**Product**
A floor-standing palletizing robot with one gripper that handles both boxes and empty pallets.

**Who needs it**
- Public supply depots (relief goods, hospital and school stores) that stack dense boxes by hand today.
- They buy by tender: compliance first, then price. They want standard interfaces and repairs on site.
- Volume: 100 cells a year.

**What it must do**
- Carry 110 kg at the tool flange, gripper included, with 50 kg of that for goods.
- Reach 2.4 m from its turning axis.
- Hold boxes 160 to 190 mm across the grip and up to 180 mm high.
- Pick up empty EUR pallets (EN 13698-1, 1,200 × 800 × 144 mm, 25 kg) from the floor, lying up to 15 mm aside.
- Stack to 1.6 m above the floor over the whole pallet.
- Swing through at least 300°, at 120°/s or more.

**Safety and service**
- A held load stays held if air or power fails.
- Staff can free a trapped person with the drives off.
- Cables and hoses that wear at the tool are changed on site without replacing the whole harness.

**Site**
- Floor plate within 900 × 900 mm, on an existing concrete floor.
- Complete cell under 1,800 kg, for the depots' fork trucks.
- Dusty hall, washed down with a hose: IP65.
- Supplies: 400 V three-phase, air at 6 bar.
- Tool flange to ISO 9409-1, 125 mm bolt circle, so that depots can fit other tools.

**Cost**
- Build cost of €45,000 a cell, without the control cabinet.

**Who makes it**
We machine, weld, cut sheet and plate, paint and assemble. Regular suppliers cover forging, extrusion, moulding, gear cutting, iron and light-alloy foundry work, and automation components.

---

**What the brief turns into**

The hard case is 110 kg at 2.4 m. The gripper may weigh 60 kg if 50 kg of goods are to remain. I place the pallet's middle 1.29 m from the turning axis, so the outermost box is set down at about 1.65 m and the nearest at 0.98 m.

**1. A pedestal under the arm**

Reach and swing are given, so height is the open question. To carry a box over a 1.6 m stack, the flange must rise to about 2.2 m. With the shoulder 742.5 mm above the floor, the outermost box would put the wrist 1.17 m out and 1.71 m up from it, a span of 2.07 m. The arm spans 1.92 m. So it stands on a pedestal 1 m high. A concrete block of that size would weigh about 1.5 t and break the mass limit, so the pedestal is a hollow weldment with 10 mm walls and a 40 mm top.

**2. Both arm drives at the shoulder**

The lower arm is 945 mm long and the upper 1,025 mm. With the angle between them held to 25–155°, the greatest span is 1,923 mm. With 260 mm of shoulder offset and 220 mm of wrist offset, reach is 2,403 mm.

A plain jointed arm would load its shoulder with about 3,600 N m from payload, wrist and upper arm, before its own lower arm (110, 28 and 70 kg at 2.14, 2.07 and 1.1 m). Instead, a 400 mm crank and a drive rod take the upper arm's moment to a second shoulder drive. The lower arm's drive then feels those weights only at the elbow: 208 kg × 9.81 × 0.94 m = 1,920 N m. With the lower arm and rods I estimate 2,700 N m. The drive is rated at 3,100. The crank's like drive holds about 1,500 N m at full reach, and the rods of the next decision take the wrist's own moment to the turret.

**3. Rods keep the load level**

A driven tilt axis would cost a fifth motor and reducer. Two rods and an elbow link do the same work, and the cost target decides for them. Their levers are 300 mm long, one 40° above level to the front and one 30° above level to the rear. No rod comes nearer than 20° to its lever, so at least 300 × sin 20° = 103 mm of lever remains. The wrist's moment is 138 kg × 9.81 × 0.22 m = 298 N m. Doubled for acceleration, it gives 5.8 kN in a rod.

**4. Four axes from two motor sizes**

| Axis | Ratio | Rated / peak N m | Speed |
|---|---|---|---|
| Waist | 126 | 2,000 / 5,000 | 145°/s |
| Lower arm | 185 | 3,100 / 7,800 | 110°/s |
| Crank | 185 | 3,100 / 7,800 | 120°/s |
| Tool | 57 | 240 / 670 | 400°/s |

The first three share a 20 N m motor with 50 N m of peak torque. The waist motor turns at 24.2 × 126 = 3,050 rpm, under its 4,000. The static moment about the waist is about 5 kN m at full reach; its reducer's bearings are rated for 14. The waist reducer is hollow, so the cables rise on the axis.

**5. Castings where the forces turn corners**

- Base, turret, both arms, crank and drive rod are ductile iron, sand cast. At 100 a year a pattern pays back soon, while welded housings would each need jigs and more machining.
- Elbow link, levelling rods and wrist are aluminium A356, because most of their weight hangs at the elbow or beyond it.
- The lower arm hangs on its near side only, which leaves the far side to the crank. Its hub plate is 35 mm thick and thins into a 12 mm wall. Nine M16 screws hold it by friction: 9 × 115 kN × 0.15 × 0.076 m = 11,800 N m, against a peak of 7,800.
- The drive rod sees at most 7,800 / (0.4 × sin 25°) = 46 kN. Two bearings in each eye share it.

**6. One gripper, two ways to hold**

Suction would lose its grip on gapped pallet boards and drop the load when power fails. I use a clamp for boxes and hooks for pallets, both driven by air, which costs less than servo axes.

- **Clamp.** Two guided cylinders of 50 mm bore pull one plate towards a fixed one. At 6 bar they close with 2 × 1,649 mm² × 0.6 = 1,980 N. At a friction of 0.4 on two faces that holds 1,580 N, against 490 N for 50 kg at rest. A swing at full speed and reach adds 50 × 2.53² × 2.4 = 770 N outwards, which makes 910 N in all. Between its pads the clamp spans 141 to 216 mm.
- **Hooks.** Two toggle units swing two hooks each under the pallet's ends, and lock past dead centre. The toes' points are 4 mm wide and pass the pallet's middle block with 21.5 mm to spare. With a whole pallet on one toe, a hook sees 250 N × 83 mm / 264 mm³ = 79 MPa at its lower screw hole, in S355.
- **Frame.** Welded steel tube, mostly 80 × 40 mm, with 2.5 mm walls and 4 mm in the top bar. Windows in the sole plate save weight. Brackets, hook bars and clamp plates are aluminium.
- **Loads on its mounting.** 670 N m of twist, 2.2 kN hanging (110 kg doubled), and a tilt of (50 × 0.45 + 60 × 0.25) × 15.4 = 580 N m at the same swing's 15.4 m/s².

**7. When something fails**

Every motor has a spring-applied brake. The clamp's cylinders have check valves, and the gripper's valves keep their last position. A pin under the turret meets a lug on the base at about 167°, and polyurethane buffers stop the arms one degree past their ranges. Push buttons at the base release each brake while the cabinet's key switch is on.

Three things free a trapped person with mains and air off:

- **Battery.** On the cabinet's mains supply alone, the buttons would free no one in a power cut. A 24 V battery of 7 Ah in the cabinet stands behind the key switch. It holds one brake open, at 0.5 A, for about 7 / 0.5 = 14 hours.
- **Sling.** A released shoulder sinks under the arm's weight, so a fork truck first takes the upper arm by a cast eye, 520 mm ahead of the elbow. At its highest the eye is 1.74 + 0.945 + 0.52 × sin 20° + 0.17 × cos 20° = 3.02 m up. With 0.3 m for shackle and sling, the forks must rise to about 3.3 m; I have still to ask whether the depots' trucks do. Only one shoulder brake is opened at a time. The sling then carries 2,700 / 0.94 = 2,900 N for the lower arm, or at most 1,500 × cos 20° / 0.43 = 3,300 N for the crank. If the upper arm dips more than 80°, the elbow is in the sling's way. The sling then goes round the lower arm just below the elbow, where the upper arm keeps it from slipping off, and only the lower arm's brake is opened. It carries 2,700 / 0.8 = 3,400 N there. The lower arm can then rise only until the arms stand 24° apart. Over the nearest box, with the flange 1.3 m up, it leans 28° forward and the upper arm dips 87°. It stops at 87 + 24 − 90 = 21°, so the gripper rises by only 945 × (cos 21° − cos 28°) = 48 mm. With the arms shut it can't rise at all, and how to free a person in such poses is still open. A forward pull on the wrist with the crank's brake open, and an eye for it, have to be worked out. A 1 t sling must come with the cell, and a 2 t shackle, whose jaw passes over the 18 mm eye; neither is in the model yet.
- **Vent.** The check valves alone would keep a hand clamped when the air is gone. Each has a manual vent that locks open. With the air hose pulled off at the base and both vents open, the plate can be pushed back by hand. That lets go of a box too, so the box must first be propped up. Both vents must be closed before the robot runs again, or the clamp won't hold its load when air fails. For the hooks, each toggle unit has a manual release, also to be tested.

**8. Cables and hoses**

Power, signals and air enter at the base's rear. The trunk hangs in a U in the pedestal, then rises about 920 mm along the waist axis, which spreads 165° of twist. It runs inside both arms. The loop around the tool axis wears first, so it unplugs at a coupler in the upper arm.

**How it is made**

- Sand cast, then bored and milled: the iron and A356 pieces, with 4 mm of stock on machined faces.
- Turned, and ground where bearings sit: shafts and pins of 42CrMo4. The gears are hobbed.
- Cut, welded, then machined: pedestal and gripper frame.
- Bought: motors, reducers, bearings, seals, cylinders, toggle units, valves, sockets, buffers.

**How it goes together**

1. Join turret, waist reducer and base, and bolt them to the pedestal.
2. Lower the arm and crank between the turret's cheeks, then push both shoulder reducers in from outside.
3. Hang the upper arm. Press in its elbow shafts, the second against the bare end of the first.
4. Fit drive rod, wrist, levelling rods and elbow link.
5. Build the gripper on the bench and hang it on its adapter. Six screws from above release it again.
6. Draw in the harness, close the base, fill the oil and calibrate.

**Check against the brief**

- 110 kg at the flange, 50 kg of goods: to be tested. The gripper is estimated at 59.6 kg, which leaves almost nothing spare. If it weighs over 60 kg, the sole plate must be lightened.
- Reach 2.4 m: met, 2,403 mm.
- Boxes: met, 141 to 216 mm across for 160 to 190; the plates reach 210 mm below the cylinders, for 180 of height.
- Pallets 15 mm aside: to be tested. The points have 21.5 mm, but the toes' full width only 13.5, so their taper must push the pallet the last 1.5 mm. Lengthwise the hooks have only 4 mm at each end and must push the pallet straight; to be tested.
- Stack of 1.6 m: met. With the flange at 2.2 m the plates clear 1,631 mm. The nearest box needs the lower arm 34° back of 40° on top, and 81° forward of 85° at the bottom.
- Swing: met, 330° at 145°/s for 300° at 120°/s.
- Load held on failure: provided, to be tested.
- Release of a trapped person: planned with battery, sling and vents, but not met yet where the upper arm dips more than 80° and the arms are shut or nearly so, because the truck can then hardly raise the gripper. All three are to be tested, with the arm loaded and mains and air off. The design can't be released until they pass and those poses have a way out too.
- Tool cables and hoses: met by the coupler.
- Floor plate: met, 800 × 800 mm within 900 × 900. The base overhangs it at the rear, 1 m up.
- Existing concrete floor: not shown. The pull on the eight M20 anchors in an emergency stop must be worked out, and the depots asked how thick and strong their floors are.
- Mass: about 1,490 kg by estimate, with one pallet; to be weighed. The cabinet isn't included, and may take 310 kg of the 1,800.
- IP65: to be tested.
- Supplies and tool flange: met, with 400 V motors, 6 bar air drives and six M10 on 125 mm.
- €45,000: not costed; every piece must be priced before release. The levelling rods, air drives, shared motor and sand castings serve it.

Weak spots that stay open:

- The lower arm's one-sided hub bends at every swing and needs a fatigue test. Before that, the stress at its screw holes must be worked out, and the plate thickened if it is too high.
- The fixed plate and its pad leave a 13 mm gap in the stack, and the moving plate needs a free side to open. Five rows of 160 mm boxes would take 5 × 160 + 4 × 13 = 852 mm of the pallet's 800, so the buyer must be asked whether four will do.
- The tool reducer's oil drains only with gripper and adapter off.

design.py (build123d, millimetres) builds the pieces and their assembly, and ends with product, the parts list, where each made piece names the folder of its shop programs. Its other words: bodies: what moves as one, the first standing still; joins: how the copies of a body hold; joints: a tree, each at 0 in the pose drawn; stops: copies that meet at the end of a range; loops: pins that close a linkage; couples: gears, screws, belts and cables; order: each copy with the way it comes from, and how far; show: about six seconds of the product at work; stands: false if it is held, hung or bolted down; mounted: what a wall, door or bench holds; beside: lies by the product; yearly: how many are made in a year; spec: the ratings, loads, sizes and flows of such a product; drives: what moves each axis; tools: tool points with their payload; unit: two parts of one bought reducer or screw; harnesses: wires and cables with their ends, holds and runs, cut to length. Part 1 of 4:

FILE: design.py
"""Four-axis palletizing robot (110 kg, 2.4 m) on a pedestal, with a gripper for boxes and pallets."""

import math
from collections import namedtuple
from functools import cache

from build123d import *


Around = namedtuple("Around", "x y r")  # a circle that an outline wraps round
CUT, KEEP = Mode.SUBTRACT, Mode.INTERSECT
SIDE = Plane.XZ  # x to the arm's rear, y up, z to the near side
PITCH = {3: 0.5, 4: 0.7, 5: 0.8, 6: 1, 8: 1.25, 10: 1.5, 12: 1.75, 16: 2, 20: 2.5, 24: 3}


def polar(r, angle, about=(0, 0)):
    return (about[0] + r * math.cos(math.radians(angle)), about[1] + r * math.sin(math.radians(angle)))


def bolt_circle(d, count, first=0, about=(0, 0)):
    return [polar(d / 2, first + 360 * k / count, about) for k in range(count)]


def corners(x, y, about=(0, 0)):
    return [(about[0] + i * x, about[1] + j * y) for i, j in ((1, 1), (-1, 1), (-1, -1), (1, -1))]


PEDESTAL_SIDE, PEDESTAL_HIGH = 800, 1000
SHOULDER = (-260, 742.5)  # axis 2 and 3, from axis 1 and the foot
LOWER_ARM, UPPER_ARM, CRANK = 945, 1025, 400
WRIST_OUT, WRIST_DOWN = 220, 251.5
LEVER = 300  # short side of both levelling parallelograms
FRONT_LEVER, REAR_LEVER = polar(LEVER, 140), polar(LEVER, 30)
AXIS_1, AXIS_2, AXIS_3, AXIS_4 = -90, 30, 4, -22.5
DRAFT, STOCK = 1.5, 4  # sand castings: draft, and stock on machined faces

# ---- Base: heights from the foot ----
FOOT_X, FOOT_Y, FOOT_HALF, FOOT_TOP, FOOT_SEAT, FOOT_SPOT = 360, 380, 120, 55, 50, 48
FOOT_HOLES = corners(320, 245) + corners(245, 320)
BASE_UNDER, BASE_R, BASE_RIM, NECK_R, NECK_TOP = 22, 350, 180, 208, 240
BASE_WALL, BASE_CEILING = 14, 200
BASE_PAD_PITCH, BASE_PAD_TOP = 15, 199
BOX_HALF, BOX_FRONT, BOX_BACK, BOX_TOP, BOX_FLOOR = 300, 372, 620, 205, 38
LID_HOLES = [(s * x, y) for s in (1, -1) for x, y in ((66, 388), (196, 388), (285, 500), (205, 609), (68, 609))]
PANEL_HALF, PANEL_LOW, PANEL_HIGH, PANEL_SEAT = 225, 40, 198, 624
BULKHEAD, GLAND_AT, GLAND_D = (BOX_FRONT + 14, BOX_FRONT + 28), (0, 104), 63
EARTH_X, EARTH_RAIL = -110, 56
EARTH_POINTS = [(EARTH_X, 450 + 24 * k) for k in range(5)]  # four motors and the power socket
GUIDE_HOLES, GUIDE_D, GUIDE_LONG, GUIDE_IN = FOOT_HOLES[0:3:2], 35, 20, 8  # two sleeves locate the base on the pedestal
PANEL_HOLES = [(x, z) for x in (-160, 0, 160) for z in (49, 189)]
STOP_R = 284
STOP_TOP, STOP_D, STOP_IN, STOP_GROOVE = 262, 40, 60, 30

# ---- Axis 1 ----
WAIST_FACE, WAIST_PILOT, WAIST_SPIGOT = 235, 300, 360
WAIST_CARRIER_HOLES = [polar(125, a + b) for a in (60, 180, 300) for b in (-22.5, -7.5, 7.5, 22.5)]
MODULE, PINION_TEETH, GEAR_TEETH, BACKLASH = 2.5, 33, 117, 0.12
MOTOR_1_ANGLE, MOTOR_1_SEAT = -55, 385
MOTOR_1 = polar(MODULE * (PINION_TEETH + GEAR_TEETH) / 2, MOTOR_1_ANGLE)
WAIST_CASE_HOLES = bolt_circle(396, 16, MOTOR_1_ANGLE + 11.25)
WAIST_THREAD, PINION_FLOOR, PINION_WELL = 23, 335, 328  # the case's threads end below the oil room
ANGLE_AT, ANGLE_HOLES, OIL_FILLER, FILLER_TOP = 80, [(-18, 115), (18, 115)], (-265, 58), 450
PLUG_D, PLUG_PITCH, PLUG_LONG, PLUG_THREAD = 12, 1.5, 10, 13  # taper plugs DIN 906
TUBE_D, TUBE_BORE, TUBE_HOLES, TUBE_RING = 95, 85, bolt_circle(116, 4, 45), WAIST_FACE - BASE_CEILING + 7

# ---- Turret: heights from the foot, widths from the middle plane ----
TURRET_UNDER, TURRET_R, GEAR_ROOM_TOP, DECK = 298, 235, 370, 410
DECK_FRONT, CHEEK_R, NEAR_PAD, FAR_PAD = -368, 184, 263, -236
NEAR_CHEEK, FAR_CHEEK = (169, 237), (-144, -206)  # inner and outer face
REAR_PIVOT = (SHOULDER[0] + REAR_LEVER[0], SHOULDER[1] + REAR_LEVER[1])
LIFTING_EYE, LIFTING_AT = 34, polar(210, 148, SHOULDER)

# ---- Axes 2 and 3 ----
HUB_FACE, HUB_PILOT, CASE_SEAT, CASE_SPIGOT, CASE_D = 135, 200, 192, 244, 288
COVER_SEAT, COVER_D, MOTOR_SEAT = 212, 250, 287
CASE_HOLES, CASE_THREAD = bolt_circle(268, 16, 11.25), 26
HUB_HOLES = [polar(r, a + b) for a in (60, 180, 300) for r, b in ((84, -10), (59, 0), (84, 10))]
HUB_BACK, HUB_THREAD, HUB_DOWEL, DOWEL_DEEP = 90, 30, polar(80, 25), 24
MOTOR_SPIGOT, MOTOR_BOLTS = 130, 215

# ---- Pivots: widths from the middle plane ----
ELBOW_LUG, ELBOW_EAR_IN, ELBOW_EAR, ELBOW_FAR_EAR = 85, 90, 127, 133
WRIST_GAP, WRIST_LUG, WRIST_EAR_IN, WRIST_EAR = 40, 82, 88, 122
ELBOW_GAP, KEEPER_IN, KEEPER_DEEP, KEEPER_THREAD = 32, 20, 2, 28  # a set screw stands in a groove of each stub shaft
EYE_R, EYE_OPEN, EYE_WIDE, EYE_GAP, EYE_LIP, PIN_D = 50, 64, 44, 4, 5, 35
PIN_ROOT, PIN_IN, PIN_THREAD = 45, 26, 22
PIN_SCREWS, PIN_RECESS = [(-14, 0), (14, 0)], (50, 7)
TOWER_FACE = 133
LINK_NEAR = TOWER_FACE + EYE_WIDE + 2 * EYE_GAP
LINK_FAR, LINK_HUB_NEAR, LINK_HUB_FAR, LINK_RIB = 232, 172, 241, (204, 212)
DRIVE_PLANE, DRIVE_EYE, FORK_GAP, FORK_WIDE, FORK_R, FORK_BORE = 30, 60, 68, 134, 56, 45
FORK_NEAR, FORK_FAR = FORK_WIDE / 2 - DRIVE_PLANE, -FORK_WIDE / 2 - DRIVE_PLANE
FORK_SPOT, FORK_SEAT, BUSH_FLANGE = 58, FORK_WIDE / 2 - 1.5, 4  # the far ear's bush, from the rod's middle
P7, N7 = 0.04, 0.02  # interference of bearing seats
PILOT_PLAY, MOUNT_PLAY = 0.04, 0.15  # clearance of the pilots that centre a motor on its reducer, and of those that only place a large reducer
Bearing = namedtuple("Bearing", "bore d wide cup seat")
ELBOW_BEARING, WRIST_BEARING, ROD_BEARING = Bearing(60, 95, 23, 17.5, 95 - P7), Bearing(45, 75, 20, 15.5, 75 - P7), Bearing(35, 72, 27, 27, 72 - N7)
SEAL_WIDE, LINK_SEAL_WIDE, CAGE_ROOM, ELBOW_SEAL, WRIST_SEAL = 7, 8, 4, (70, 85), (55, 68)
ELBOW_CUP, WRIST_CUP = ELBOW_EAR_IN + SEAL_WIDE + CAGE_ROOM, WRIST_EAR_IN + SEAL_WIDE + CAGE_ROOM

# ---- Arms ----
LOWER_NEAR, LOWER_FAR, LOWER_PARTING, LOWER_WALL = 125, -68, 20, 12
HUB_PLATE_R, HUB_RUNOUT_R = 145, 285  # the hub's plate reaches both flanks, and runs out into the near wall
MOUTH_ANGLE, MOUTH_FROM, MOUTH_R = 207, 7, 60  # the cable mouth: the way it faces, its lip from the axis, its corners
SIDE_LUGS, SIDE_LUG_TOP = [(218, 250 + y0 / 5, y0, y1) for y0, y1 in ((-16, 10), (18, 44), (52, 94))], 147  # cast on the lower arm
UPPER_WALL, SADDLE_HALF, SADDLE_TOP = 8, 83, 58
BEAM = [  # along the arm, underside, top, half width, radius of the top edges
    (-965, -34, 62, 64, 11), (-765, -6, 96, 68, 17), (-565, 20, 128, 72, 24),
    (-360, 41, 156, 75, 31), (-160, 50, 177, 77, 35), (40, 50, 188, 77, 35)]
DOME_CENTRE = (40, -45)
BEAM_SLOTS = [((-920, 14), (-832, 28)), ((-675, 52), (-580, 65)), ((-187, 100), (-15, 106))]
BEAM_SLOT_HIGH = 36
SLING_EYE, SLING_EYE_D = (-520, 170), 24  # high enough for a sling to pass the elbow until the arm dips 80 degrees
LOWER_PADS = [(210, 55, -50), (520, 58, -72), (630, 42, -84)]  # for the harness's clamps
UPPER_PADS = [(-330, 62, 0), (-770, 12, 0), (-870, -2, -20), (-708, 21, -36)]  # for three clamps and the dress pack's coupler
PAD_GRIP, PAD_SUNK = 17, 4  # their screws go in from outside

# ---- Buffers, met 1 degree past each range: a seat is an angle about the shoulder and the way it faces ----
BUFFER_LONG, BUFFER_WIDE, BUFFER_HIGH, BUFFER_PLATE, BUFFER_HOLES, BUFFER_THREAD = 54, 36, 30, 5, [(-15, 0), (15, 0)], 14
BUFFER_R, STOP_THICK, NEAR_BUFFER, FAR_BUFFER, LUG_TOP = 154, 36, 148, -123, 165
STOP_SPAN = (BUFFER_R - BUFFER_LONG / 2, BUFFER_R + BUFFER_LONG / 2)
NEAR_SEATS, FAR_SEATS = ((202.5, 1), (22.5, -1)), ((-90, 1), (170, -1))
LOWER_LUG, CRANK_LUGS, ARMS_SHUT, ARMS_OPEN = 153.5, ((-69, 1), (49, -1)), 24, 156

# ---- Datums: gauge pins in reamed holes set axes 1 to 3 at 0, and axis 4 at 120 degrees ----
DATUM_D, DATUM_DEEP, WAIST_DATUM, SHOULDER_DATUM, CRANK_DATUM, WRIST_DATUM, FLANGE_DATUM = 10, 16, 266, 165, -52, (-322, 0), 60

# Holes by which the castings are held for machining; those in the base's box are plugged
FIXTURE_D = 6.8
FLOOR_PLUGS = corners(220, 45, (0, 500))
BASE_FIXTURE, LOWER_FIXTURE = [*FLOOR_PLUGS, (-25, -236), (25, -236)], [(575, 30), (575, 66)]
DECK_FIXTURE, HORN_FIXTURE = [(-335, -130), (-335, -60), (-335, 55), (-335, 100)], [(-44, 645), (-30, 740), (-130, 912)]
UPPER_FIXTURE, CRANK_FIXTURE, ROD_FIXTURE = [(-64, 10), (64, 10), (-28, -58)], [(128, -88), (150, 8), (205, -50)], [(114, 0), (LOWER_ARM - 114, 0)]
FRONT_FIXTURE, REAR_FIXTURE = [(114, 0), (UPPER_ARM - 114, 0)], [(114, -42), (LOWER_ARM - 114, -42)]
LINK_FIXTURE = [(105, 59), (175, 100), (-156, 129), (-92, 76)]
WRIST_FIXTURE, TOWER_FIXTURE = [(-124, -50), (-124, 50)], [(-205, -20), (-125, -20), (-185, 40)]

# ---- Wrist: heights from its pivot ----
WRIST_AXIS = (-WRIST_OUT, 0)
WRIST_FLOOR, MOTOR_4_SEAT, WRIST_UNDER, WRIST_HUB_R = -108, -113, -145, 53
TOWER_SWEEP, TOWER_BLEND, CROSS_RIB_BLEND = 45, 16, 8  # radii of the tower's foot, ahead and inward, and of the rib's root
MOTOR_4_SPIGOT, MOTOR_4_BOLTS, TOOL_SPIGOT = 110, 160, 124
WRIST_BACK, WRIST_FILLER = -112, (18, -127)
TOOL_CASE_HOLES = bolt_circle(146, 12)
DRESS_AT, DRESS_SCREWS, DRESS_STAND = (-222, 122), 38, 33
DRESS_HOLES = [(DRESS_AT[0], DRESS_AT[1] + s * DRESS_SCREWS) for s in (1, -1)]

# ---- Motors and reducers: catalogue sizes, insides ----
Motor = namedtuple("Motor", "side long flange spigot bolts screw shaft shaft_long key")
MAIN_MOTOR = Motor(180, 298, 17, MOTOR_SPIGOT, MOTOR_BOLTS, 10, 32, 45, 10)
WRIST_MOTOR = Motor(135, 175, 14, MOTOR_4_SPIGOT, MOTOR_4_BOLTS, 8, 22, 35, 6)
SOCKET_OUT, SOCKET_APART, SOCKET_UP = 104, 24, 190
Reducer = namedtuple("Reducer", "pilot bore hollow discs back gears crank_r sun")  # heights from the output face
WAIST_REDUCER = Reducer(WAIST_PILOT, 330, 112, (30, 62), 78, (80, 92), 108, 120)
ARM_REDUCER = Reducer(HUB_PILOT, 226, 44, (26, 60), 85, (88, 102), 58, 24)
TOOL_REDUCER = Reducer(104, 116, 20, (18, 38), 48, (50, 58), 31, 16)
GEAR_SEAT, GEAR_WIDE, GEAR_WEB, GEAR_BORE, GEAR_HOLES = 340, 22, 14, 110, bolt_circle(134, 6)
TOOL_FACE, TOOL_HOLES, TOOL_DOWEL = -212, [polar(30, a + b) for a in (60, 180, 300) for b in (-18, 18)], polar(43, 60)

# ---- Tool flange ISO 9409-1-125-6-M10, and adapter ----
FLANGE_D, FLANGE_PILOT, FLANGE_HOLES, FLANGE_DOWEL = 160, 80, bolt_circle(125, 6, 30), (62.5, 0)
ADAPTER_D, ADAPTER_T, ADAPTER_HOLES, ADAPTER_DOWELS = 236, 14, bolt_circle(200, 6), bolt_circle(200, 3, 90)
SLOT_PLAY, SLOT_FLOAT, SLOT_DEEP = 0.03, 1, 14  # a dowel beside a pilot stands in a slot of fit F8, with room each way along the radius

# ---- Pedestal, inside ----
PEDESTAL_TOP, PEDESTAL_SEAT, PEDESTAL_FOOT, PEDESTAL_WALL = 40, 38.5, 20, 10
PEDESTAL_WAY, PEDESTAL_FIXTURE = 400, bolt_circle(560, 4, 45)
WALL_HIGH = PEDESTAL_HIGH - PEDESTAL_SEAT - PEDESTAL_FOOT
LOOP_HIGH, LOOP_HOLES = 500, [(170, 0), (0, 0)]  # the trunk hangs in a U, and rises from there along axis 1

# ---- Lid and socket panel: the panel's places as seen from outside ----
LID_T, PANEL_T, GASKET_T, GASKET_SQUEEZE = 6, 4, 6, 2  # sleeves round the screws set the squeeze
PANEL_MIDDLE = (PANEL_LOW + PANEL_HIGH) / 2
PANEL_SCREWS = [(x, z - PANEL_MIDDLE) for x, z in PANEL_HOLES]
BOARD_AT, BOARD_SIZE, BOARD_HOLES, STANDOFF = (-122, 0), (140, 96), corners(65, 43), 12
BUTTONS = [(-34, y) for y in (39, 13, -13, -39)]
POWER_AT, SIGNAL_AT, USER_AT, AIR_AT, BATTERY_AT = (48, 28), (4, -32), (48, -32), (90, -32), (160, 0)
POWER_SCREWS, BATTERY_SCREWS = corners(51.5, 16, POWER_AT), [(BATTERY_AT[0], y) for y in (-35, 35)]

# ---- Gripper: x along its frame, y away from the fixed plate, z from the tool flange ----
TUBE_WIDE, TUBE_DEEP, TUBE_WALL, TUBE_R = 80, 40, 2.5, 5
TOP_WALL = 4  # each swing racks the top bar between the disc and the posts
DISC_T, SOLE_T = 12, 10
ARCH_TOP, SOLE_TOP = -ADAPTER_T - DISC_T, -285
ARCH_HALF, ARCH_FLAT = 360, 273
ARCH_KNEE, WINDOW_TOP = ARCH_TOP - (ARCH_HALF - ARCH_FLAT), ARCH_TOP - TUBE_DEEP
SIDE_POST, SOLE_HALF = 66, 490
WINDOW = (SIDE_POST + TUBE_DEEP / 2, ARCH_HALF - TUBE_DEEP)
VENT_HOLES = [(-250, -8), (-230, -8), (-202, -8), (-173, 8), (-137, 8)]
HOOK_PIVOT, HOOK_SWING, SWIVEL_HALF, DRIVE_SQUARE = (527, -245), 105, 27, 19
DRIVE_SOCKET = DRIVE_SQUARE + 0.1  # 19 D10, on the bought unit's square of 19 h9
SWIVEL_PORTS = (-290, -150)  # this and what follows from the hook's pivot, x outward
BRACKET_AT, BRACKET_LONG, BRACKET_HIGH, BRACKET_FOOT, BRACKET_T = -74, 70, 110, 66, 10
BRACKET_SIDE_HOLES, BRACKET_FOOT_HOLES = corners(22, 27, (0, 66)), corners(22, 13, (0, 41))
BAR_IN, BAR_OUT, BAR_END, BAR_SIDE, BAR_T = 29, 65, -300, 30, 15
BLOCK_SCREWS = [(47, -252), (47, -276)]
HOLDER_TOP, HOLDER_HIGH, HOLDER_HALF, HOLDER_T, HOLDER_SCREWS = -238, 92, 105, 12, (-262, -286)
HOOK_AT, HOOK_WIDE, HOOK_T, HOOK_TOP, HOOK_END, HOOK_TOE, HOOK_SCREWS = 95, 20, 12, -287, -408, 95, (-298, -320)  # 66 of jaw for a deck of 44
TOE_TIP, TOE_LEAD = 4, 40  # the points find a pallet that lies 20 aside
CYLINDER_AT, CYLINDER_Z, CYLINDER_LONG, CLAMP_STROKE, CLAMP_GAP = 90, SOLE_TOP - SOLE_T - 32, 119, 75, 147
CLAMP_FIXED, PLATE_T, PLATE_HALF, PLATE_END, PAD_T, GRIP_AT = -103, 10, 150, -569, 3, -450
GUIDE_RODS, PLATE_SCREWS, CYLINDER_SCREWS = [(-55, 0), (55, 0)], [(-65, 22), (-65, -22), (65, 22), (65, -22)], corners(33, 24, (0, 69))
SOLE_SCREW, CYLINDER_HEADS = (57, -86), -24
SENSOR_AT, SENSOR_D, SENSOR_ENDS = (-290, 55), 18, (-24, 30)
VALVE_PLATE_T, VALVE_GRIP = 6, 10
VALVES_AT, VALVE_FACE, VALVE_SCREWS = (-186, -120), -35, [(-241, -160), (-131, -160), (-241, -80), (-131, -80)]
VALVE_X, VALVE_PORT_Z = (-204, -188, -172, -156), (-100, -122)
RING_X, REGULATOR_X, SERVICE_T = -154, -240, 8
PALLET_AT = (-1286, -22)

# ---- Harness: bundles across ----
TRUNK_BUNDLE, MOTOR_BUNDLE, ARM_BUNDLE, BEAM_BUNDLE, DRESS_BUNDLE = 31, 17, 18, 15, 16
MOTOR_STAND, ARM_STAND, BEAM_STAND, DECK_CLAMPS = 85, 40, 24, [(-25, -195), (0, 170)]
SOLE_BUNDLE, SOLE_CLAMPS = 17, [(-50, 56), (100, 56)]


# ---- Features: each works on the part that is being built ----
def outline(*points):
    """An anticlockwise outline through corners (x, y), rounded corners (x, y, radius) and circles Around(x, y, r)."""
    spots = [Vector(p[0], p[1]) for p in points]
    wraps = [p.r if isinstance(p, Around) else 0 for p in points]
    ways = []
    for k in range(len(points)):
        n = (k + 1) % len(points)
        step = spots[n] - spots[k]
        ways.append(step.normalized().rotate(Axis.Z, -math.degrees(math.asin((wraps[n] - wraps[k]) / step.length))))
    bends = []
    for k, (point, spot, wrap) in enumerate(zip(points, spots, wraps)):
        come, go = ways[k - 1], ways[k]
        turn = math.atan2(come.cross(go).Z, come.dot(go))
        if wrap:
            out, sweep_angle = Vector(come.Y, -come.X) * wrap, math.degrees(turn) % 360
            bends.append([spot + out.rotate(Axis.Z, sweep_angle * share) for share in (0, 0.5, 1)])
        elif len(point) > 2:
            back = point[2] * math.tan(abs(turn) / 2)
            crown = spot + (go - come).normalized() * point[2] * (1 / math.cos(turn / 2) - 1)
            bends.append([spot - come * back, crown, spot + go * back])
        else:
            bends.append([spot])
    edges = []
    for before, bend in zip(bends[-1:] + bends, bends):
        edges.append(Edge.make_line(before[-1], bend[0]))
        if len(bend) == 3:
            edges.append(Edge.make_three_point_arc(*bend))
    face = Face(Wire(edges))
    return face if face.normal_at().Z > 0 else -face


def oblong(x0, x1, y0, y1, r=0):
    return outline(*[(x, y, r) if r else (x, y) for x, y in ((x0, y0), (x1, y0), (x1, y1), (x0, y1))])


def square(side, r=0):
    return oblong(-side / 2, side / 2, -side / 2, side / 2, r)


def slot(a, b, wide):
    return outline(Around(*a, wide / 2), Around(*b, wide / 2))


def disc(d, at=(0, 0)):
    return Face(Wire.make_circle(d / 2, Plane((*at, 0))))


def mirrored(half):
    """The right half of an outline, and its mirror image."""
    return [*half, *[(-p[0], *p[1:]) for p in reversed(half)]]


def slab(face, z0, z1, mode=Mode.ADD, on=Plane.XY):
    extrude(on.offset(z0) * face, z1 - z0, dir=on.z_dir, mode=mode)


def rounds(d, z0, z1, at=((0, 0),), mode=Mode.ADD, on=Plane.XY):
    extrude([on.offset(z0) * disc(d, p) for p in at], z1 - z0, dir=on.z_dir, mode=mode)


def holes(d, z0, z1, at=((0, 0),), on=Plane.XY):
    rounds(d, z0, z1, at, CUT, on)


def seat(d, mouth, floor, at=((0, 0),), on=Plane.XY, lead=1):
    """A fitting bore with a lead-in chamfer at its mouth."""
    inward = math.copysign(lead, floor - mouth)
    turned([(0, mouth), (d / 2 + lead, mouth), (d / 2, mouth + inward), (d / 2, floor), (0, floor)], CUT, at, on)


def tapped(d, mouth, end, at=((0, 0),), on=Plane.XY):
    """Blind threads; the tap drill goes three pitches further."""
    holes(d, mouth, end, at, on)
    holes(d - PITCH[d], end, end + math.copysign(3 * PITCH[d], end - mouth), at, on)


def turned(profile, mode=Mode.ADD, at=((0, 0),), on=Plane.XY):
    """A profile of (radius, height) revolved about the plane's normal."""
    for x, y in at:
        place = on.location * Pos(x, y)
        revolve(place * (Plane.XZ * outline(*profile)), Axis.Z.located(place), mode=mode)


def drafted(face, z0, z1, parting=None, edge=0, mode=Mode.ADD, on=Plane.XY, draft=DRAFT):
    """A cast slab that tapers away from its parting (z0 if none is given), with rounded outer edges."""
    parting = z0 if parting is None else parting
    ends = [z for z in (z0, z1) if z != parting]
    with BuildPart() as cast:
        for z in ends:
            extrude(Pos(0, 0, parting) * (face if z > parting else -face), abs(z - parting), taper=draft)
        if edge:
            fillet([e for f in cast.faces().filter_by(Plane.XY) if abs(f.center().Z - parting) > 0.01 for e in f.edges()], edge)
    add(on * cast.part, mode=mode)


def countersunk(d, mouth, end, at, on=Plane.XY, sunk=0):
    """Clearance holes for ISO 10642 screws, whose heads are 2.24 d across; in a cast face the cone begins sunk before the head."""
    clear, head, inward = 0.55 * d, 1.12 * d, math.copysign(1, end - mouth)
    top = mouth - inward * sunk
    turned([(0, top), (head + sunk, top), (clear, mouth + inward * (head - clear)), (clear, end), (0, end)], CUT, at, on)


def plug_hole(mouth, end, at, on=Plane.XY):
    """The thread ends behind the plug, so that it can't be screwed through."""
    holes(PLUG_D - PLUG_PITCH, mouth, end, [at], on)
    holes(PLUG_D, mouth, mouth + math.copysign(PLUG_THREAD, end - mouth), [at], on)


def dowel_slot(d, at):
    """The pilot centres and the dowel only clocks, so its slot lies along the radius."""
    angle = math.degrees(math.atan2(at[1], at[0]))
    return slot(polar(-SLOT_FLOAT, angle, at), polar(SLOT_FLOAT, angle, at), d + SLOT_PLAY)


def pin_screws(at):
    return [(at[0] + x, at[1] + y) for x, y in PIN_SCREWS]


def pin_socket(at, mouth, back, on=Plane.XY):
    """A rod pin's root is pressed in at the mouth, and two screws from the back hold its collar to the face."""
    floor = mouth + math.copysign(PIN_IN + 1, back - mouth)
    seat(PIN_ROOT, mouth, floor, [at], on)
    countersunk(8, back, floor, pin_screws(at), on)


def stop_block(angle, facing, start, root=STOP_SPAN[0]):
    """A block that begins start ahead of a buffer's seat."""
    return Rot(0, 0, angle) * oblong(root, STOP_SPAN[1], *sorted((facing * start, facing * (start + STOP_THICK))))


def buffer_holes(seats):
    for place in seats:
        tapped(6, 0, -BUFFER_THREAD, BUFFER_HOLES, Plane(place))


# ---- Base ----
def box_plan(grow=0):
    return [(224 + grow, BOX_FRONT - grow, 10), (BOX_HALF + grow, 428, 14), (BOX_HALF + grow, 570, 14), (264 + grow, BOX_BACK + grow, 14)]


def box_opening():
    return outline(*mirrored([(210, BULKHEAD[1], 12), (273, 440, 12), (273, 560, 12), (248, BOX_BACK - 22, 12)]))


@cache
def base_blank():
    with BuildPart() as feet:
        for angle in (45, -45):
            drafted(Rot(0, 0, angle) * oblong(-560, 560, -FOOT_HALF, FOOT_HALF), BASE_UNDER, FOOT_TOP + 5)
        drafted(oblong(-FOOT_X, FOOT_X, -FOOT_Y, FOOT_Y, 22), BASE_UNDER, FOOT_TOP, edge=12, mode=KEEP)
    with BuildPart() as rib:
        rows = ((BASE_UNDER, 404, 15), (FOOT_TOP + 4, 402, 14), (BASE_RIM - 8, 366, 10), (BASE_RIM + 3, 328, 8))
        loft([Pos(0, 0, z) * outline((280, -half - 26), (end, -half, 6), (end, half, 6), (280, half + 26)) for z, end, half in rows], ruled=True)
    with BuildPart() as base:
        turned([(0, BASE_UNDER), (BASE_R, BASE_UNDER), (BASE_R - 4, BASE_RIM, 6), (NECK_R + 1, 198, 26), (NECK_R, NECK_TOP + STOCK), (0, NECK_TOP + STOCK)])
        add(feet.part)
        add([Rot(0, 0, a) * Pos(0, s * (FOOT_HALF - 13)) * rib.part for a in (45, 135, 225, 315) for s in (1, -1)])
        for hole in FOOT_HOLES:
            drafted(disc(76, hole), BASE_UNDER, -STOCK, draft=3)
        pad = outline((240, -19, 4), (328, -29, 4), (328, 29, 4), (240, 19, 4))
        for k in range(1, 10):
            for s in (1, -1):
                drafted(Rot(0, 0, -90 + s * (k + 0.5) * BASE_PAD_PITCH) * pad, BASE_RIM - 4, BASE_PAD_TOP, draft=4)
        drafted(outline(*mirrored([(150, 120), (206, 262, 20), (206, BOX_FRONT - 12), *box_plan(2)[1:]])), BASE_UNDER, BOX_TOP + STOCK)
        slab(oblong(-PANEL_HALF - 6, PANEL_HALF + 6, BOX_BACK - 20, PANEL_SEAT), BASE_UNDER, BOX_TOP + STOCK)  # panel seat
        drafted(oblong(-42, 42, STOP_R - 34, STOP_R + 34, 10), BOX_TOP, STOP_TOP, edge=5, draft=3)  # stop lug
        loft([Pos(0, 0, z) * outline(*mirrored([(w + 22, -380), (w, -NECK_R - back, 12)])) for z, w, back in ((FOOT_TOP, 58, 12), (NECK_TOP, 80, 3))], mode=CUT)
    return base.part


@cache
def base_room():
    inside = BASE_R - BASE_WALL - 3
    with BuildPart() as room:
        turned([(0, BASE_UNDER), (inside, BASE_UNDER), (inside - 4, BASE_RIM - 12, 14), (190, 183, 8), (182, BASE_CEILING - STOCK), (0, BASE_CEILING - STOCK)])
        slab(outline(*mirrored([(120, -380), (94, -NECK_R + 12, 24)])), 0, NECK_TOP, CUT)
        rounds(TUBE_D - 2 * STOCK, BASE_RIM, NECK_TOP + STOCK)
        slab(outline(*mirrored([(150, 170, 12), (186, 266, 12), (186, BULKHEAD[0], 12)])), BOX_FLOOR, BOX_TOP - 22)
        slab(outline(*mirrored([(160, 232, 12), (178, 280, 12), (178, BOX_FRONT - 6, 12)])), BOX_FLOOR, BOX_TOP - 10)
        slab(box_opening(), BOX_FLOOR, BOX_TOP + STOCK)
        slab(oblong(-PANEL_HALF + 22, PANEL_HALF - 22, PANEL_LOW + 19, PANEL_HIGH - 19, 12), -BOX_BACK + 50, -BOX_BACK - 12, on=SIDE)
        drafted(slot(EARTH_POINTS[0], EARTH_POINTS[-1], 22), BOX_FLOOR, EARTH_RAIL + STOCK, mode=CUT, draft=3)
    return room.part


def make_base():
    with BuildPart() as base:
        add(base_blank())
        add(base_room(), mode=CUT)
        slab(square(900), -10, 0, CUT)
        holes(2 * NECK_R + 20, NECK_TOP, NECK_TOP + 10)
        slab(oblong(-320, 320, BOX_FRONT - 14, 660), BOX_TOP, BOX_TOP + 10, CUT)
        seat(WAIST_PILOT, NECK_TOP, WAIST_FACE)
        seat(TUBE_D, BASE_CEILING, NECK_TOP)
        holes(300, BASE_RIM, BASE_CEILING)
        holes(17.5, BASE_CEILING, WAIST_FACE, WAIST_CARRIER_HOLES)
        tapped(6, BASE_CEILING, BASE_CEILING + 14, TUBE_HOLES)
        holes(FOOT_SPOT, FOOT_SEAT, FOOT_TOP + 60, FOOT_HOLES)
        holes(26, 0, FOOT_SEAT, FOOT_HOLES)
        tapped(6, BOX_TOP, BOX_TOP - 14, LID_HOLES)
        tapped(6, -PANEL_SEAT, -PANEL_SEAT + 12, PANEL_HOLES, SIDE)
        holes(GLAND_D, -BULKHEAD[0], -BULKHEAD[1], [GLAND_AT], SIDE)  # M63 x 1.5
        holes(8, 0, BOX_FLOOR, FLOOR_PLUGS)
        slab(slot(EARTH_POINTS[0], EARTH_POINTS[-1], 30), EARTH_RAIL, EARTH_RAIL + STOCK, CUT)  # milled, and left bare of paint
        tapped(6, EARTH_RAIL, EARTH_RAIL - 14, EARTH_POINTS)
        holes(GUIDE_D + 0.05, 0, GUIDE_LONG - GUIDE_IN + 1, GUIDE_HOLES)
        holes(DATUM_D, STOP_TOP, STOP_TOP - DATUM_DEEP, [(0, WAIST_DATUM)])
        holes(FIXTURE_D, 0, FOOT_TOP + 5, BASE_FIXTURE)
    return base.part


# ---- Turret: the shoulder stands between two cheeks, each thickened at its foot ----
AT_MOTOR_1 = Pos(*MOTOR_1) * Rot(0, 0, MOTOR_1_ANGLE)
TURRET_SEATS = [SIDE.location * Pos(*SHOULDER) * Rot(0, 0, angle) * Pos(BUFFER_R, 0, z) * Rot(-90 * facing, 0, 0)
                for seats, z in ((NEAR_SEATS, NEAR_BUFFER), (FAR_SEATS, FAR_BUFFER)) for angle, facing in seats]
NEAR_DATUM, FAR_DATUM, HORN_BACK = polar(SHOULDER_DATUM, -90, SHOULDER), polar(SHOULDER_DATUM, CRANK_DATUM, SHOULDER), FAR_CHEEK[0] - 1


@cache
def turret_blank():
    cheek = outline((DECK_FRONT, DECK - 8), (-44, DECK - 8), Around(*SHOULDER, CHEEK_R), (-415, 565, 500))
    cheek_pad = outline((DECK_FRONT + 3, DECK - 6), (-50, DECK - 6), (-72, 545, 20), (-257, 562, 60), (-329, 582, 20), (-404, 548, 8))
    lifting_lug = outline((-440, 715), (-238, 846), (-222, 916), (-248, REAR_PIVOT[1] + 58, 10), (-346, REAR_PIVOT[1] + 58, 14), (-368, 910, 20), (-482, 890, 34))
    horn = outline((-90, 560), (-56, 560), (22, 725, 200), Around(*REAR_PIVOT, 58), (-260, 922))
    stop_rib = outline((DECK_FRONT + 2, DECK - 6), (-130, DECK - 6), (-130, 450, 15), (-352, 450, 15),
                       (-366, 515, 30), (-325, 592, 6), (-356, 620, 6), (-400, 535, 10))
    with BuildPart() as turret:
        turned([(0, 322), (TURRET_R - 5, 322), (470, DECK - 4), (470, DECK), (0, DECK)])
        drafted(oblong(DECK_FRONT - 2, -42, 4 - NEAR_PAD, 4 - FAR_CHEEK[1]), DECK, 300, mode=KEEP, draft=1)
        drafted(disc(2 * TURRET_R), DECK, TURRET_UNDER - STOCK, draft=1)
        reach = math.hypot(*MOTOR_1) + 93
        drafted(Rot(0, 0, MOTOR_1_ANGLE) * outline(Around(0, 0, TURRET_R - 3), (reach, -93, 20), (reach, 93, 20)), MOTOR_1_SEAT + STOCK, 312, draft=1)
        slab(AT_MOTOR_1 * oblong(-96, 150, -96, 96, 14), MOTOR_1_SEAT + STOCK, DECK, CUT)
        rounds(150, DECK, DECK + 3 + STOCK)
        slab(outline(Around(-STOP_R, 0, 36), (-TURRET_R + 6, -40), (-TURRET_R + 6, 40)), TURRET_UNDER - STOCK, DECK - 20)
        drafted(oblong(-295, -225, -30, 82, 6), DECK, FILLER_TOP, edge=3, draft=3)  # oil filler block
        drafted(slot((TURRET_R - 20, 0), (WAIST_DATUM, 0), 32), MOTOR_1_SEAT + STOCK, 312, draft=1)  # datum rib
        drafted(cheek, *NEAR_CHEEK, edge=4, on=SIDE)
        drafted(cheek, *FAR_CHEEK, edge=4, on=SIDE)
        drafted(cheek_pad, NEAR_CHEEK[1] - 10, NEAR_PAD, edge=3, on=SIDE)
        drafted(cheek_pad, FAR_CHEEK[1] + 10, FAR_PAD, edge=3, on=SIDE)
        drafted(lifting_lug, 152, NEAR_CHEEK[0] + 3, edge=3, on=SIDE)
        drafted(horn, -172, FAR_CHEEK[1] + 8, edge=4, on=SIDE)
        drafted(outline(polar(160, 12, SHOULDER), Around(*REAR_PIVOT, 55), polar(160, 46, SHOULDER)), -176, HORN_BACK, edge=4, on=SIDE, draft=6)
        drafted(stop_rib, FAR_CHEEK[0] - 2, -120, edge=2, on=SIDE)
        for seats, cheek_face, end in ((NEAR_SEATS, NEAR_CHEEK[0] + 6, NEAR_BUFFER - BUFFER_WIDE / 2), (FAR_SEATS, FAR_CHEEK[0] - 6, FAR_BUFFER + BUFFER_WIDE / 2)):
            for angle, facing in seats:
                slab(Pos(*SHOULDER) * (stop_block(angle, facing, -STOP_THICK, 110) & disc(2 * CHEEK_R - 2) - disc(2 * STOP_SPAN[0] - 4)).face(), cheek_face, end, on=SIDE)
        drafted(disc(92, REAR_PIVOT), -190, -LINK_FAR - STOCK, on=SIDE, draft=3)
        slab(square(1200), REAR_PIVOT[1] + 53, 1000, CUT)  # horn and lug are level, to stand on
    return turret.part


@cache
def turret_room():
    with BuildPart() as sump:
        turned([(100, 340), (225, 340), (325, 375, 3), (325, 382, 3), (100, 382)])
        slab(outline((-330, -228, 20), (-90, -228, 20), Around(0, 0, 205), (-330, 182, 20)), 300, DECK, KEEP)
        slab(AT_MOTOR_1 * square(224, 20), 300, DECK, CUT)
        slab(slot((-STOP_R, 0), (-400, 0), 72), 300, DECK, CUT)
    with BuildPart() as room:
        bore = WAIST_SPIGOT / 2 - STOCK
        turned([(0, 280), (bore, 280), (bore, 330, 5), (162, 334, 5), (160, GEAR_ROOM_TOP, 6), (50, GEAR_ROOM_TOP), (50, DECK + 20), (0, DECK + 20)])
        rounds(MOTOR_SPIGOT - 24, PINION_FLOOR, DECK, [MOTOR_1])
        rounds(52, PINION_WELL, PINION_FLOOR, [MOTOR_1])
        add(sump.part)
        rounds(PIN_ROOT - 2 * STOCK, -LINK_FAR + PIN_IN + 1, -LINK_FAR - STOCK, [REAR_PIVOT], on=SIDE)
        for face, floor in ((NEAR_CHEEK[0], 222), (FAR_PAD, -168)):
            drafted(outline((-345, DECK + 10, 20), (-75, DECK + 10, 20), (-95, 530, 20), (-370, 530, 20)), face, floor, edge=8, on=SIDE, draft=5)
        for s in (1, -1):
            rounds(CASE_SPIGOT - 2 * STOCK, s * 130, s * NEAR_CHEEK[1], [SHOULDER], on=SIDE)
            rounds(CASE_D + 2 - 2 * STOCK, s * (CASE_SEAT + STOCK), s * NEAR_CHEEK[1], [SHOULDER], on=SIDE)
    return room.part


def make_turret():
    with BuildPart() as turret:
        add(turret_blank())
        add(turret_room(), mode=CUT)
        slab(square(800), 280, TURRET_UNDER, CUT)
        seat(WAIST_SPIGOT, TURRET_UNDER, 328)
        tapped(12, TURRET_UNDER, TURRET_UNDER + WAIST_THREAD, WAIST_CASE_HOLES)
        socket = TURRET_UNDER + STOP_IN + 2
        turned([(0, TURRET_UNDER), (STOP_D / 2, TURRET_UNDER), (STOP_D / 2, socket), (0, socket + 0.3 * STOP_D)], CUT, [(-STOP_R, 0)])
        holes(8, 0, -45, [(-STOP_R, TURRET_UNDER + STOP_GROOVE)], SIDE)
        holes(DATUM_D, 300, DECK, [(WAIST_DATUM, 0)])
        holes(DATUM_D, *NEAR_CHEEK, [NEAR_DATUM], SIDE)
        holes(DATUM_D, *FAR_CHEEK, [FAR_DATUM], SIDE)
        holes(160, DECK + 3, DECK + 20)
        seat(120, DECK + 3, DECK - 9)
        slab(AT_MOTOR_1 * oblong(-92, 150, -92, 92, 10), MOTOR_1_SEAT, DECK, CUT)
        seat(MOTOR_SPIGOT, MOTOR_1_SEAT, MOTOR_1_SEAT - 8, [MOTOR_1])
        tapped(10, MOTOR_1_SEAT, MOTOR_1_SEAT - 20, bolt_circle(MOTOR_BOLTS, 4, MOTOR_1_ANGLE + 45, MOTOR_1))
        for s in (1, -1):
            holes(CASE_D + 2, s * CASE_SEAT, s * NEAR_PAD, [SHOULDER], SIDE)
            seat(CASE_SPIGOT, s * CASE_SEAT, s * 130, [SHOULDER], SIDE)
            tapped(10, s * CASE_SEAT, s * (CASE_SEAT - CASE_THREAD), [(SHOULDER[0] + x, SHOULDER[1] + y) for x, y in CASE_HOLES], SIDE)
        holes(LIFTING_EYE, 140, 200, [LIFTING_AT], SIDE)
        buffer_holes(TURRET_SEATS)
        tapped(8, DECK, DECK - 16, ANGLE_HOLES + DECK_CLAMPS)
        plug_hole(FILLER_TOP, GEAR_ROOM_TOP, OIL_FILLER)
        holes(FIXTURE_D, 320, DECK, DECK_FIXTURE)
        holes(FIXTURE_D, -140, -210, HORN_FIXTURE, SIDE)
        holes(100, -LINK_FAR, -NEAR_PAD, [REAR_PIVOT], SIDE)
        pin_socket(REAR_PIVOT, -LINK_FAR, HORN_BACK, SIDE)
    return turret.part


# ---- Lower arm: x from the shoulder to the elbow, y forward, z to the near side ----
ARM_SEATS = [  # the crank's near ear meets one buffer as the arms shut, and the upper arm's tail the other as they open
    Rot(0, 0, -ARMS_SHUT) * Pos(265, 14, LOWER_PARTING) * Rot(0, 0, 18) * Rot(90, 0, 0) * Pos(0, 0, -BUFFER_HIGH),
    Pos(LOWER_ARM, 0) * Rot(0, 0, -ARMS_OPEN) * Pos(259, -12.5, LOWER_PARTING) * Rot(-90, 0, 0) * Pos(0, 0, -BUFFER_HIGH)]


def lower_window():
    return outline((487, 22, 8), (658, 8, 8), (658, 68, 8), (487, 96, 8))


def lower_plan(inset):
    """The far face sweeps out from the hub, which leaves room for the crank, to the full width of the fork."""
    return outline((-200, LOWER_FAR + inset), (300, LOWER_FAR + inset, 1200), (850, -LOWER_NEAR + inset, 300), (1100, -LOWER_NEAR + inset), (1100, 200), (-200, 200))


def fork_root(back=0):
    return [(1100, -150), (1100, 220), (680 - back, 220), (715 - back, 85, 120), (862 - back, 4, 22), (700 - back, -85), (700 - back, -150)]


@cache
def lower_arm_blank():
    side = outline(Around(0, 14, 140), (150, -52, 90), (400, -24, 1100), (670, -40, 1100), (840, -73, 250), Around(LOWER_ARM, 0, 74), (480, 159, 1500))
    with BuildPart() as arm:
        drafted(side, -LOWER_NEAR - 5, LOWER_NEAR, LOWER_PARTING, edge=6, draft=3)
        slab(lower_plan(0), -250, 250, KEEP, SIDE)
        drafted(disc(232), LOWER_NEAR - 5, HUB_FACE + 5 + STOCK, draft=3)
        drafted(disc(122, (LOWER_ARM, 0)), LOWER_NEAR - 5, ELBOW_EAR + STOCK, draft=3)
        drafted(disc(122, (LOWER_ARM, 0)), -LOWER_NEAR + 5, -ELBOW_FAR_EAR - STOCK, draft=3)
        flank = [tuple((Rot(0, 0, LOWER_LUG) * Pos(r, BUFFER_HIGH)).position)[:2] for r in (105, *STOP_SPAN)]
        for (x0, y0), top in zip(flank, (LOWER_NEAR + 2, LUG_TOP)):  # stop lug
            slab(outline((x0, -y0), (x0, y0), flank[2], (flank[2][0], -flank[2][1])), HUB_BACK - 4, top)
        for place in ARM_SEATS:
            slab(oblong(-BUFFER_LONG / 2 - 2, BUFFER_LONG / 2 + 2, -BUFFER_WIDE / 2 - 2, BUFFER_WIDE / 2 + 2, 5), 0, -46, on=Plane(place))
        for lug in SIDE_LUGS:
            drafted(oblong(*lug, 5), LOWER_NEAR - 2, SIDE_LUG_TOP, edge=2, draft=3)
    return arm.part


@cache
def lower_arm_room():
    inside = outline(Around(0, 14, 124), (146, -37, 50), (400, -9, 1100), (670, -25, 1100), (860, -60, 12), (860, 74, 12), (480, 144, 1500))
    with BuildPart() as fork:
        slab(outline(*fork_root()), -ELBOW_EAR_IN, ELBOW_EAR_IN)
        fillet(fork.faces().filter_by(Plane.XY).edges(), 18)
    with BuildPart() as room:
        drafted(inside, -LOWER_NEAR, LOWER_NEAR - LOWER_WALL, LOWER_PARTING, draft=3)
        slab(lower_plan(LOWER_WALL), -250, 250, KEEP, SIDE)
        slab(outline(*fork_root(24)), -150, 150, CUT)
        turned([(0, HUB_BACK), (HUB_PLATE_R, HUB_BACK), (HUB_RUNOUT_R, LOWER_NEAR), (0, LOWER_NEAR)], CUT)
        add(fork.part)
        slab(oblong(-28, 42, -42, 42, 20), 760, 880, on=Plane.YZ)  # cable way
        slab(oblong(-60, 70, -42, 42, 10), 780, 880, on=Plane.YZ)  # blunts its lips
        slab(oblong(MOUTH_FROM, 260, LOWER_FAR + LOWER_WALL + 1, HUB_BACK - 4, MOUTH_R), -200, 200, on=SIDE.rotated((0, 0, MOUTH_ANGLE)))  # cable mouth
        slab(lower_window(), 60, 140)
        for x, y, z in LOWER_PADS:
            holes(26, z - 30, z, [(x, y)])
    return room.part


def make_lower_arm():
    elbow = [(LOWER_ARM, 0)]
    with BuildPart() as arm:
        add(lower_arm_blank())
        add(lower_arm_room(), mode=CUT)
        holes(250, HUB_FACE + 5, 160)
        seat(HUB_PILOT, HUB_FACE + 5, HUB_FACE)
        tapped(16, HUB_FACE, HUB_FACE - HUB_THREAD, HUB_HOLES)
        slab(dowel_slot(16, HUB_DOWEL), HUB_FACE, HUB_FACE - DOWEL_DEEP, CUT)
        holes(DATUM_D, LUG_TOP, LUG_TOP - DATUM_DEEP, [(-SHOULDER_DATUM, 0)])
        buffer_holes(ARM_SEATS)
        for s, face in ((1, ELBOW_EAR), (-1, ELBOW_FAR_EAR)):
            holes(140, s * face, s * 160, elbow)
            seat(ELBOW_BEARING.seat, s * face, s * ELBOW_CUP, elbow)
            seat(ELBOW_SEAL[1], s * ELBOW_CUP, s * ELBOW_LUG, elbow)
        for x, y, z in LOWER_PADS:
            countersunk(8, z - PAD_GRIP, z, [(x, y)], sunk=PAD_SUNK)
        holes(FIXTURE_D, -130, 0, LOWER_FIXTURE)
    return arm.part


# ---- Upper arm: x from the elbow to the tail, y up, z to the near side ----
def beam_section(x, under, top, half, r, wall=0):
    lean = half * math.tan(math.radians(DRAFT))
    half, under, top = half - wall, under + wall, top - wall
    side = [(under + lean, half, 6), (top - lean, half, max(r - wall, 5))]
    return Plane.YZ.offset(x) * outline((under, 0), *[(y, -z, r) for y, z, r in side], (top, 0), *reversed(side))


def beam(wall=0):
    """The tapered beam and the dome that closes it behind the elbow; with a wall, the room inside."""
    rows = [(BEAM[0][0] + 2 * wall, *BEAM[0][1:]), *BEAM[1:]]
    with BuildPart() as body:
        loft([beam_section(*row, wall) for row in rows])
        revolve(beam_section(*BEAM[-1], wall), Axis((*DOME_CENTRE, 0), (0, 0, -1)), 66 - wall)
    return body.part


def fork_gap(root):
    slab(outline(*root, (CRANK + 90, -150), (CRANK + 90, 110)), -DRIVE_PLANE - FORK_GAP / 2, -DRIVE_PLANE + FORK_GAP / 2)


def machine_fork():
    holes(FORK_SPOT, FORK_FAR - 1, -DRIVE_PLANE - FORK_SEAT, [(CRANK, 0)])
    for mouth in (FORK_NEAR, -DRIVE_PLANE - FORK_SEAT):
        seat(FORK_BORE, mouth, -DRIVE_PLANE, [(CRANK, 0)])


@cache
def upper_arm_blank():
    near, far = FORK_NEAR, FORK_FAR
    with BuildPart() as tail:
        drafted(outline((230, -11), (300, -14, 80), Around(CRANK, 0, FORK_R + 1), (230, SADDLE_TOP - 2)), far, SADDLE_HALF - 1, 0)
        slab(outline((220, -SADDLE_HALF + 3), (250, -SADDLE_HALF + 3), (280, far - 1), (480, far - 1), (480, near),
                     (322, near, 70), (250, SADDLE_HALF - 3), (220, SADDLE_HALF - 3)), -100, 100, KEEP, SIDE)
    with BuildPart() as arm:
        add(beam())
        drafted(outline((-262, 34, 5), (-242, 22, 20), (-84, -12, 30), Around(0, 0, 78), (84, -13, 20), (252, -13, 5),
                        (252, SADDLE_TOP + 2, 5), (-262, SADDLE_TOP + 2, 5)), -SADDLE_HALF, SADDLE_HALF, 0, edge=2)
        add(tail.part)
        drafted(oblong(258, 318, 40, 78, 5), -62, 4, 0, edge=3)  # cast pad
        drafted(outline((-590, 112), (-450, 124), Around(*SLING_EYE, 26)), -9, 9, 0, edge=3)  # lug for the rescue sling's shackle
        drafted(outline(Around(-UPPER_ARM, 0, 52), (-962, -42, 5), (-945, -36), (-945, 62), (-962, 66, 5)), -WRIST_LUG + 2, WRIST_LUG - 2, 0)
        for s in (1, -1):
            drafted(disc(100), s * (SADDLE_HALF - 3), s * (ELBOW_LUG + STOCK), draft=3)
            drafted(disc(84, (-UPPER_ARM, 0)), s * (WRIST_LUG - 5), s * (WRIST_LUG + STOCK), draft=3)
    return arm.part


@cache
def upper_arm_room():
    with BuildPart() as room:
        add(beam(UPPER_WALL))
        for a, b in BEAM_SLOTS:
            slab(slot(a, b, BEAM_SLOT_HIGH), -100, 100)
        slab(oblong(-832, -712, -31, 31, 18), -60, -130, on=SIDE)
        slab(oblong(128, 196, -34, 34, 24), -100, -200, on=SIDE)
        slab(outline((-230, -110), (108, -110), (108, 8, 20), (142, 42), (70, 75), (-150, 75), (-230, 20, 20)), -45, 45)  # cable way between the lugs
        for s in (1, -1):  # the lugs' inner bosses
            holes(96, s * ELBOW_GAP, s * 46)
        slab(oblong(-1110, -968, -90, 100), -WRIST_GAP, WRIST_GAP)
        slab(oblong(-22, 26, -28, 28, 14), -975, -930, on=Plane.YZ)  # cable way
        fork_gap([(338, 110), (338, 26, 20), (236, -28), (236, -150)])
        for x, y, z in UPPER_PADS:
            holes(26, -y, -y + 30, [(x, z)], SIDE)
    return room.part


STUB_SEATS = ((0, ELBOW_LUG, ELBOW_BEARING.bore), (-UPPER_ARM, WRIST_LUG, WRIST_BEARING.bore))


def make_upper_arm():
    with BuildPart() as arm:
        add(upper_arm_blank())
        add(upper_arm_room(), mode=CUT)
        for s in (1, -1):
            for x, face, d in STUB_SEATS:
                holes(110, s * face, s * 100, [(x, 0)])
                seat(d, s * face, s * 30, [(x, 0)])
                holes(8, 0, d / 2 + KEEPER_THREAD, [(x, s * (face - KEEPER_IN))], SIDE)
                holes(9, d / 2 + KEEPER_THREAD, 80, [(x, s * (face - KEEPER_IN))], SIDE)
        machine_fork()
        for x, y, z in UPPER_PADS:
            countersunk(8, PAD_GRIP - y, -y, [(x, z)], SIDE, PAD_SUNK)
        holes(FIXTURE_D, -100, 100, UPPER_FIXTURE)
        holes(SLING_EYE_D, -20, 20, [SLING_EYE])
    return arm.part


# ---- Crank: x from the shoulder to the drive rod ----
CRANK_PARTING, CRANK_LUG_FACE, CRANK_DOWEL = FORK_FAR + 0.5, -HUB_FACE - 4, (HUB_DOWEL[0], -HUB_DOWEL[1])

@cache
def crank_blank():
    near, far = FORK_NEAR, FORK_FAR
    with BuildPart() as crank:
        drafted(outline(Around(0, 0, 124), (80, -97, 8), (100, -114, 10), (300, -94, 300), Around(CRANK, 0, FORK_R + 2), (200, -4, 70)), -HUB_FACE + 5, near, CRANK_PARTING, edge=3)
        slab(outline((-150, -140), (110, -140), (215, far, 100), (480, far), (480, 50), (225, 50), (221, -73, 45), (-150, -73)), -200, 200, KEEP, SIDE)
        for angle, facing in CRANK_LUGS:  # stop lugs
            drafted(stop_block(angle, facing, BUFFER_HIGH, 88), CRANK_LUG_FACE, -75, CRANK_PARTING, edge=2, draft=1)
        drafted(disc(230), -HUB_FACE + 10, -HUB_FACE - 5 - STOCK, draft=3)
        drafted(disc(214), -72, -HUB_BACK, edge=6, mode=CUT, draft=12)
    return crank.part


def crank_room():
    with BuildPart() as room:
        fork_gap([(276, 110), (276, -150)])
    return room.part


def make_crank():
    with BuildPart() as crank:
        add(crank_blank())
        add(crank_room(), mode=CUT)
        holes(250, -HUB_FACE - 5, -160)
        seat(HUB_PILOT, -HUB_FACE - 5, -HUB_FACE)
        tapped(16, -HUB_FACE, HUB_THREAD - HUB_FACE, HUB_HOLES)
        slab(dowel_slot(16, CRANK_DOWEL), -HUB_FACE, DOWEL_DEEP - HUB_FACE, CUT)
        holes(DATUM_D, CRANK_LUG_FACE, CRANK_LUG_FACE + DATUM_DEEP, [polar(SHOULDER_DATUM, CRANK_DATUM)])
        machine_fork()
        holes(FIXTURE_D, -150, 0, CRANK_FIXTURE)
    return crank.part


# ---- Rods and elbow link: z = 0 is the middle of each rod, and for the link the arm's middle plane ----
FRONT_SHANK, LINK_HUB_D, LINK_BOSS_D = 32, 150, 2 * EYE_R - 2


def rod_eyes(length, r, wide):
    for x in (0, length):
        drafted(disc(2 * r, (x, 0)), -wide / 2 - STOCK, wide / 2 + STOCK, 0)


def machine_eye(x, cap_side):
    """The seat of a rod bearing, with a lip on the side of the pin's root."""
    for s in (1, -1):
        holes(120, s * EYE_WIDE / 2, s * EYE_WIDE, [(x, 0)])
    seat(ROD_BEARING.seat, cap_side * EYE_WIDE / 2, -cap_side * (EYE_WIDE / 2 - EYE_LIP), [(x, 0)])
    holes(EYE_OPEN, -EYE_WIDE, EYE_WIDE, [(x, 0)])


def shank(length, r, half, flare):
    return outline(Around(0, 0, r), (flare, -half, 200), (length - flare, -half, 200), Around(length, 0, r), (length - flare, half, 200), (flare, half, 200))


@cache
def drive_rod_blank():
    with BuildPart() as rod:
        drafted(shank(LOWER_ARM, 48, 27, 85), -22, 22, 0, edge=5)
        for s in (1, -1):
            drafted(slot((110, 0), (LOWER_ARM - 110, 0), 34), s * 23, s * 12, edge=3, mode=CUT, draft=10)
        rod_eyes(LOWER_ARM, FORK_R - 1, DRIVE_EYE)
    return rod.part


def make_drive_rod():
    eyes = [(0, 0), (LOWER_ARM, 0)]
    with BuildPart() as rod:
        add(drive_rod_blank())
        for s in (1, -1):
            holes(120, s * DRIVE_EYE / 2, s * DRIVE_EYE, eyes)
            seat(ROD_BEARING.seat, s * DRIVE_EYE / 2, s * (DRIVE_EYE / 2 - ROD_BEARING.wide), eyes)
        holes(EYE_OPEN, -DRIVE_EYE, DRIVE_EYE, eyes)
        holes(FIXTURE_D, -30, 30, ROD_FIXTURE)
    return rod.part


@cache
def front_rod_blank():
    with BuildPart() as rod:
        drafted(shank(UPPER_ARM, 46, 21, 110), -FRONT_SHANK / 2, FRONT_SHANK / 2, 0, edge=8, draft=3)
        rod_eyes(UPPER_ARM, EYE_R, EYE_WIDE)
    return rod.part


def make_front_rod():
    with BuildPart() as rod:
        add(front_rod_blank())
        machine_eye(0, -1)
        machine_eye(UPPER_ARM, 1)
        holes(FIXTURE_D, -30, 30, FRONT_FIXTURE)
    return rod.part


@cache
def rear_rod_blank():
    far = LOWER_ARM
    with BuildPart() as rod:
        drafted(outline(Around(0, 0, 44), (165, -88, 330), (far - 165, -88, 330), Around(far, 0, 44), (far - 165, -34, 290), (165, -34, 290)), -18, 18, 0, edge=5)
        groove = outline((66, -49, 6), (166, -77, 320), (far - 166, -77, 320), (far - 66, -49, 6),
                         (far - 82, -6, 6), (far - 162, -45, 300), (162, -45, 300), (82, -6, 6))
        for s in (1, -1):
            drafted(groove, s * 19, s * 10, edge=3, mode=CUT, draft=10)
        rod_eyes(LOWER_ARM, EYE_R, EYE_WIDE)
    return rod.part


def make_rear_rod():
    with BuildPart() as rod:
        add(rear_rod_blank())
        machine_eye(0, -1)
        machine_eye(LOWER_ARM, -1)
        holes(FIXTURE_D, -30, 30, REAR_FIXTURE)
    return rod.part


LINK_PARTING = -(LINK_NEAR + LINK_FAR) / 2
LINK_PINS = ((FRONT_LEVER, -LINK_NEAR, -LINK_FAR, PIN_RECESS[1] - LINK_FAR), (REAR_LEVER, -LINK_FAR, -LINK_NEAR, -PIN_RECESS[1] - LINK_NEAR))


@cache
def elbow_link_blank():
    near, far = -LINK_NEAR - 3, -LINK_FAR + 3
    side = outline(Around(0, 0, 70), (95, 22, 60), (215, 94, 100), Around(*REAR_LEVER, 46), (160, 184, 200),
                   (-130, 210, 200), Around(*FRONT_LEVER, 46), (-190, 124, 100), (-88, 38, 60))
    window = outline((0, 34, 60), (195, 142, 10), (-168, 174, 14))
    with BuildPart() as link:
        drafted(side, far, near, LINK_PARTING, edge=5, draft=3)
        for z in (near + 1, far - 1):
            drafted(window, LINK_PARTING, z, mode=CUT, draft=-12)
            for start, end, wide in (((175, 163), (-145, 192), 18), ((88, 49), (192, 110), 26), ((-78, 64), (-170, 141), 26)):  # a groove along each bar
                drafted(slot(start, end, wide), z, z + math.copysign(7, LINK_PARTING - z), edge=3, mode=CUT, draft=10)
        drafted(disc(LINK_HUB_D), -LINK_HUB_FAR - STOCK, -LINK_HUB_NEAR + STOCK, LINK_PARTING)
        for at in (FRONT_LEVER, REAR_LEVER):
            drafted(disc(LINK_BOSS_D, at), -LINK_FAR - STOCK, -LINK_NEAR + STOCK, LINK_PARTING)
        for z in (-LINK_HUB_FAR - STOCK, -LINK_HUB_NEAR + STOCK):
            drafted(disc(ELBOW_SEAL[1] - 2 * STOCK), LINK_PARTING, z, mode=CUT, draft=-5)
    return link.part
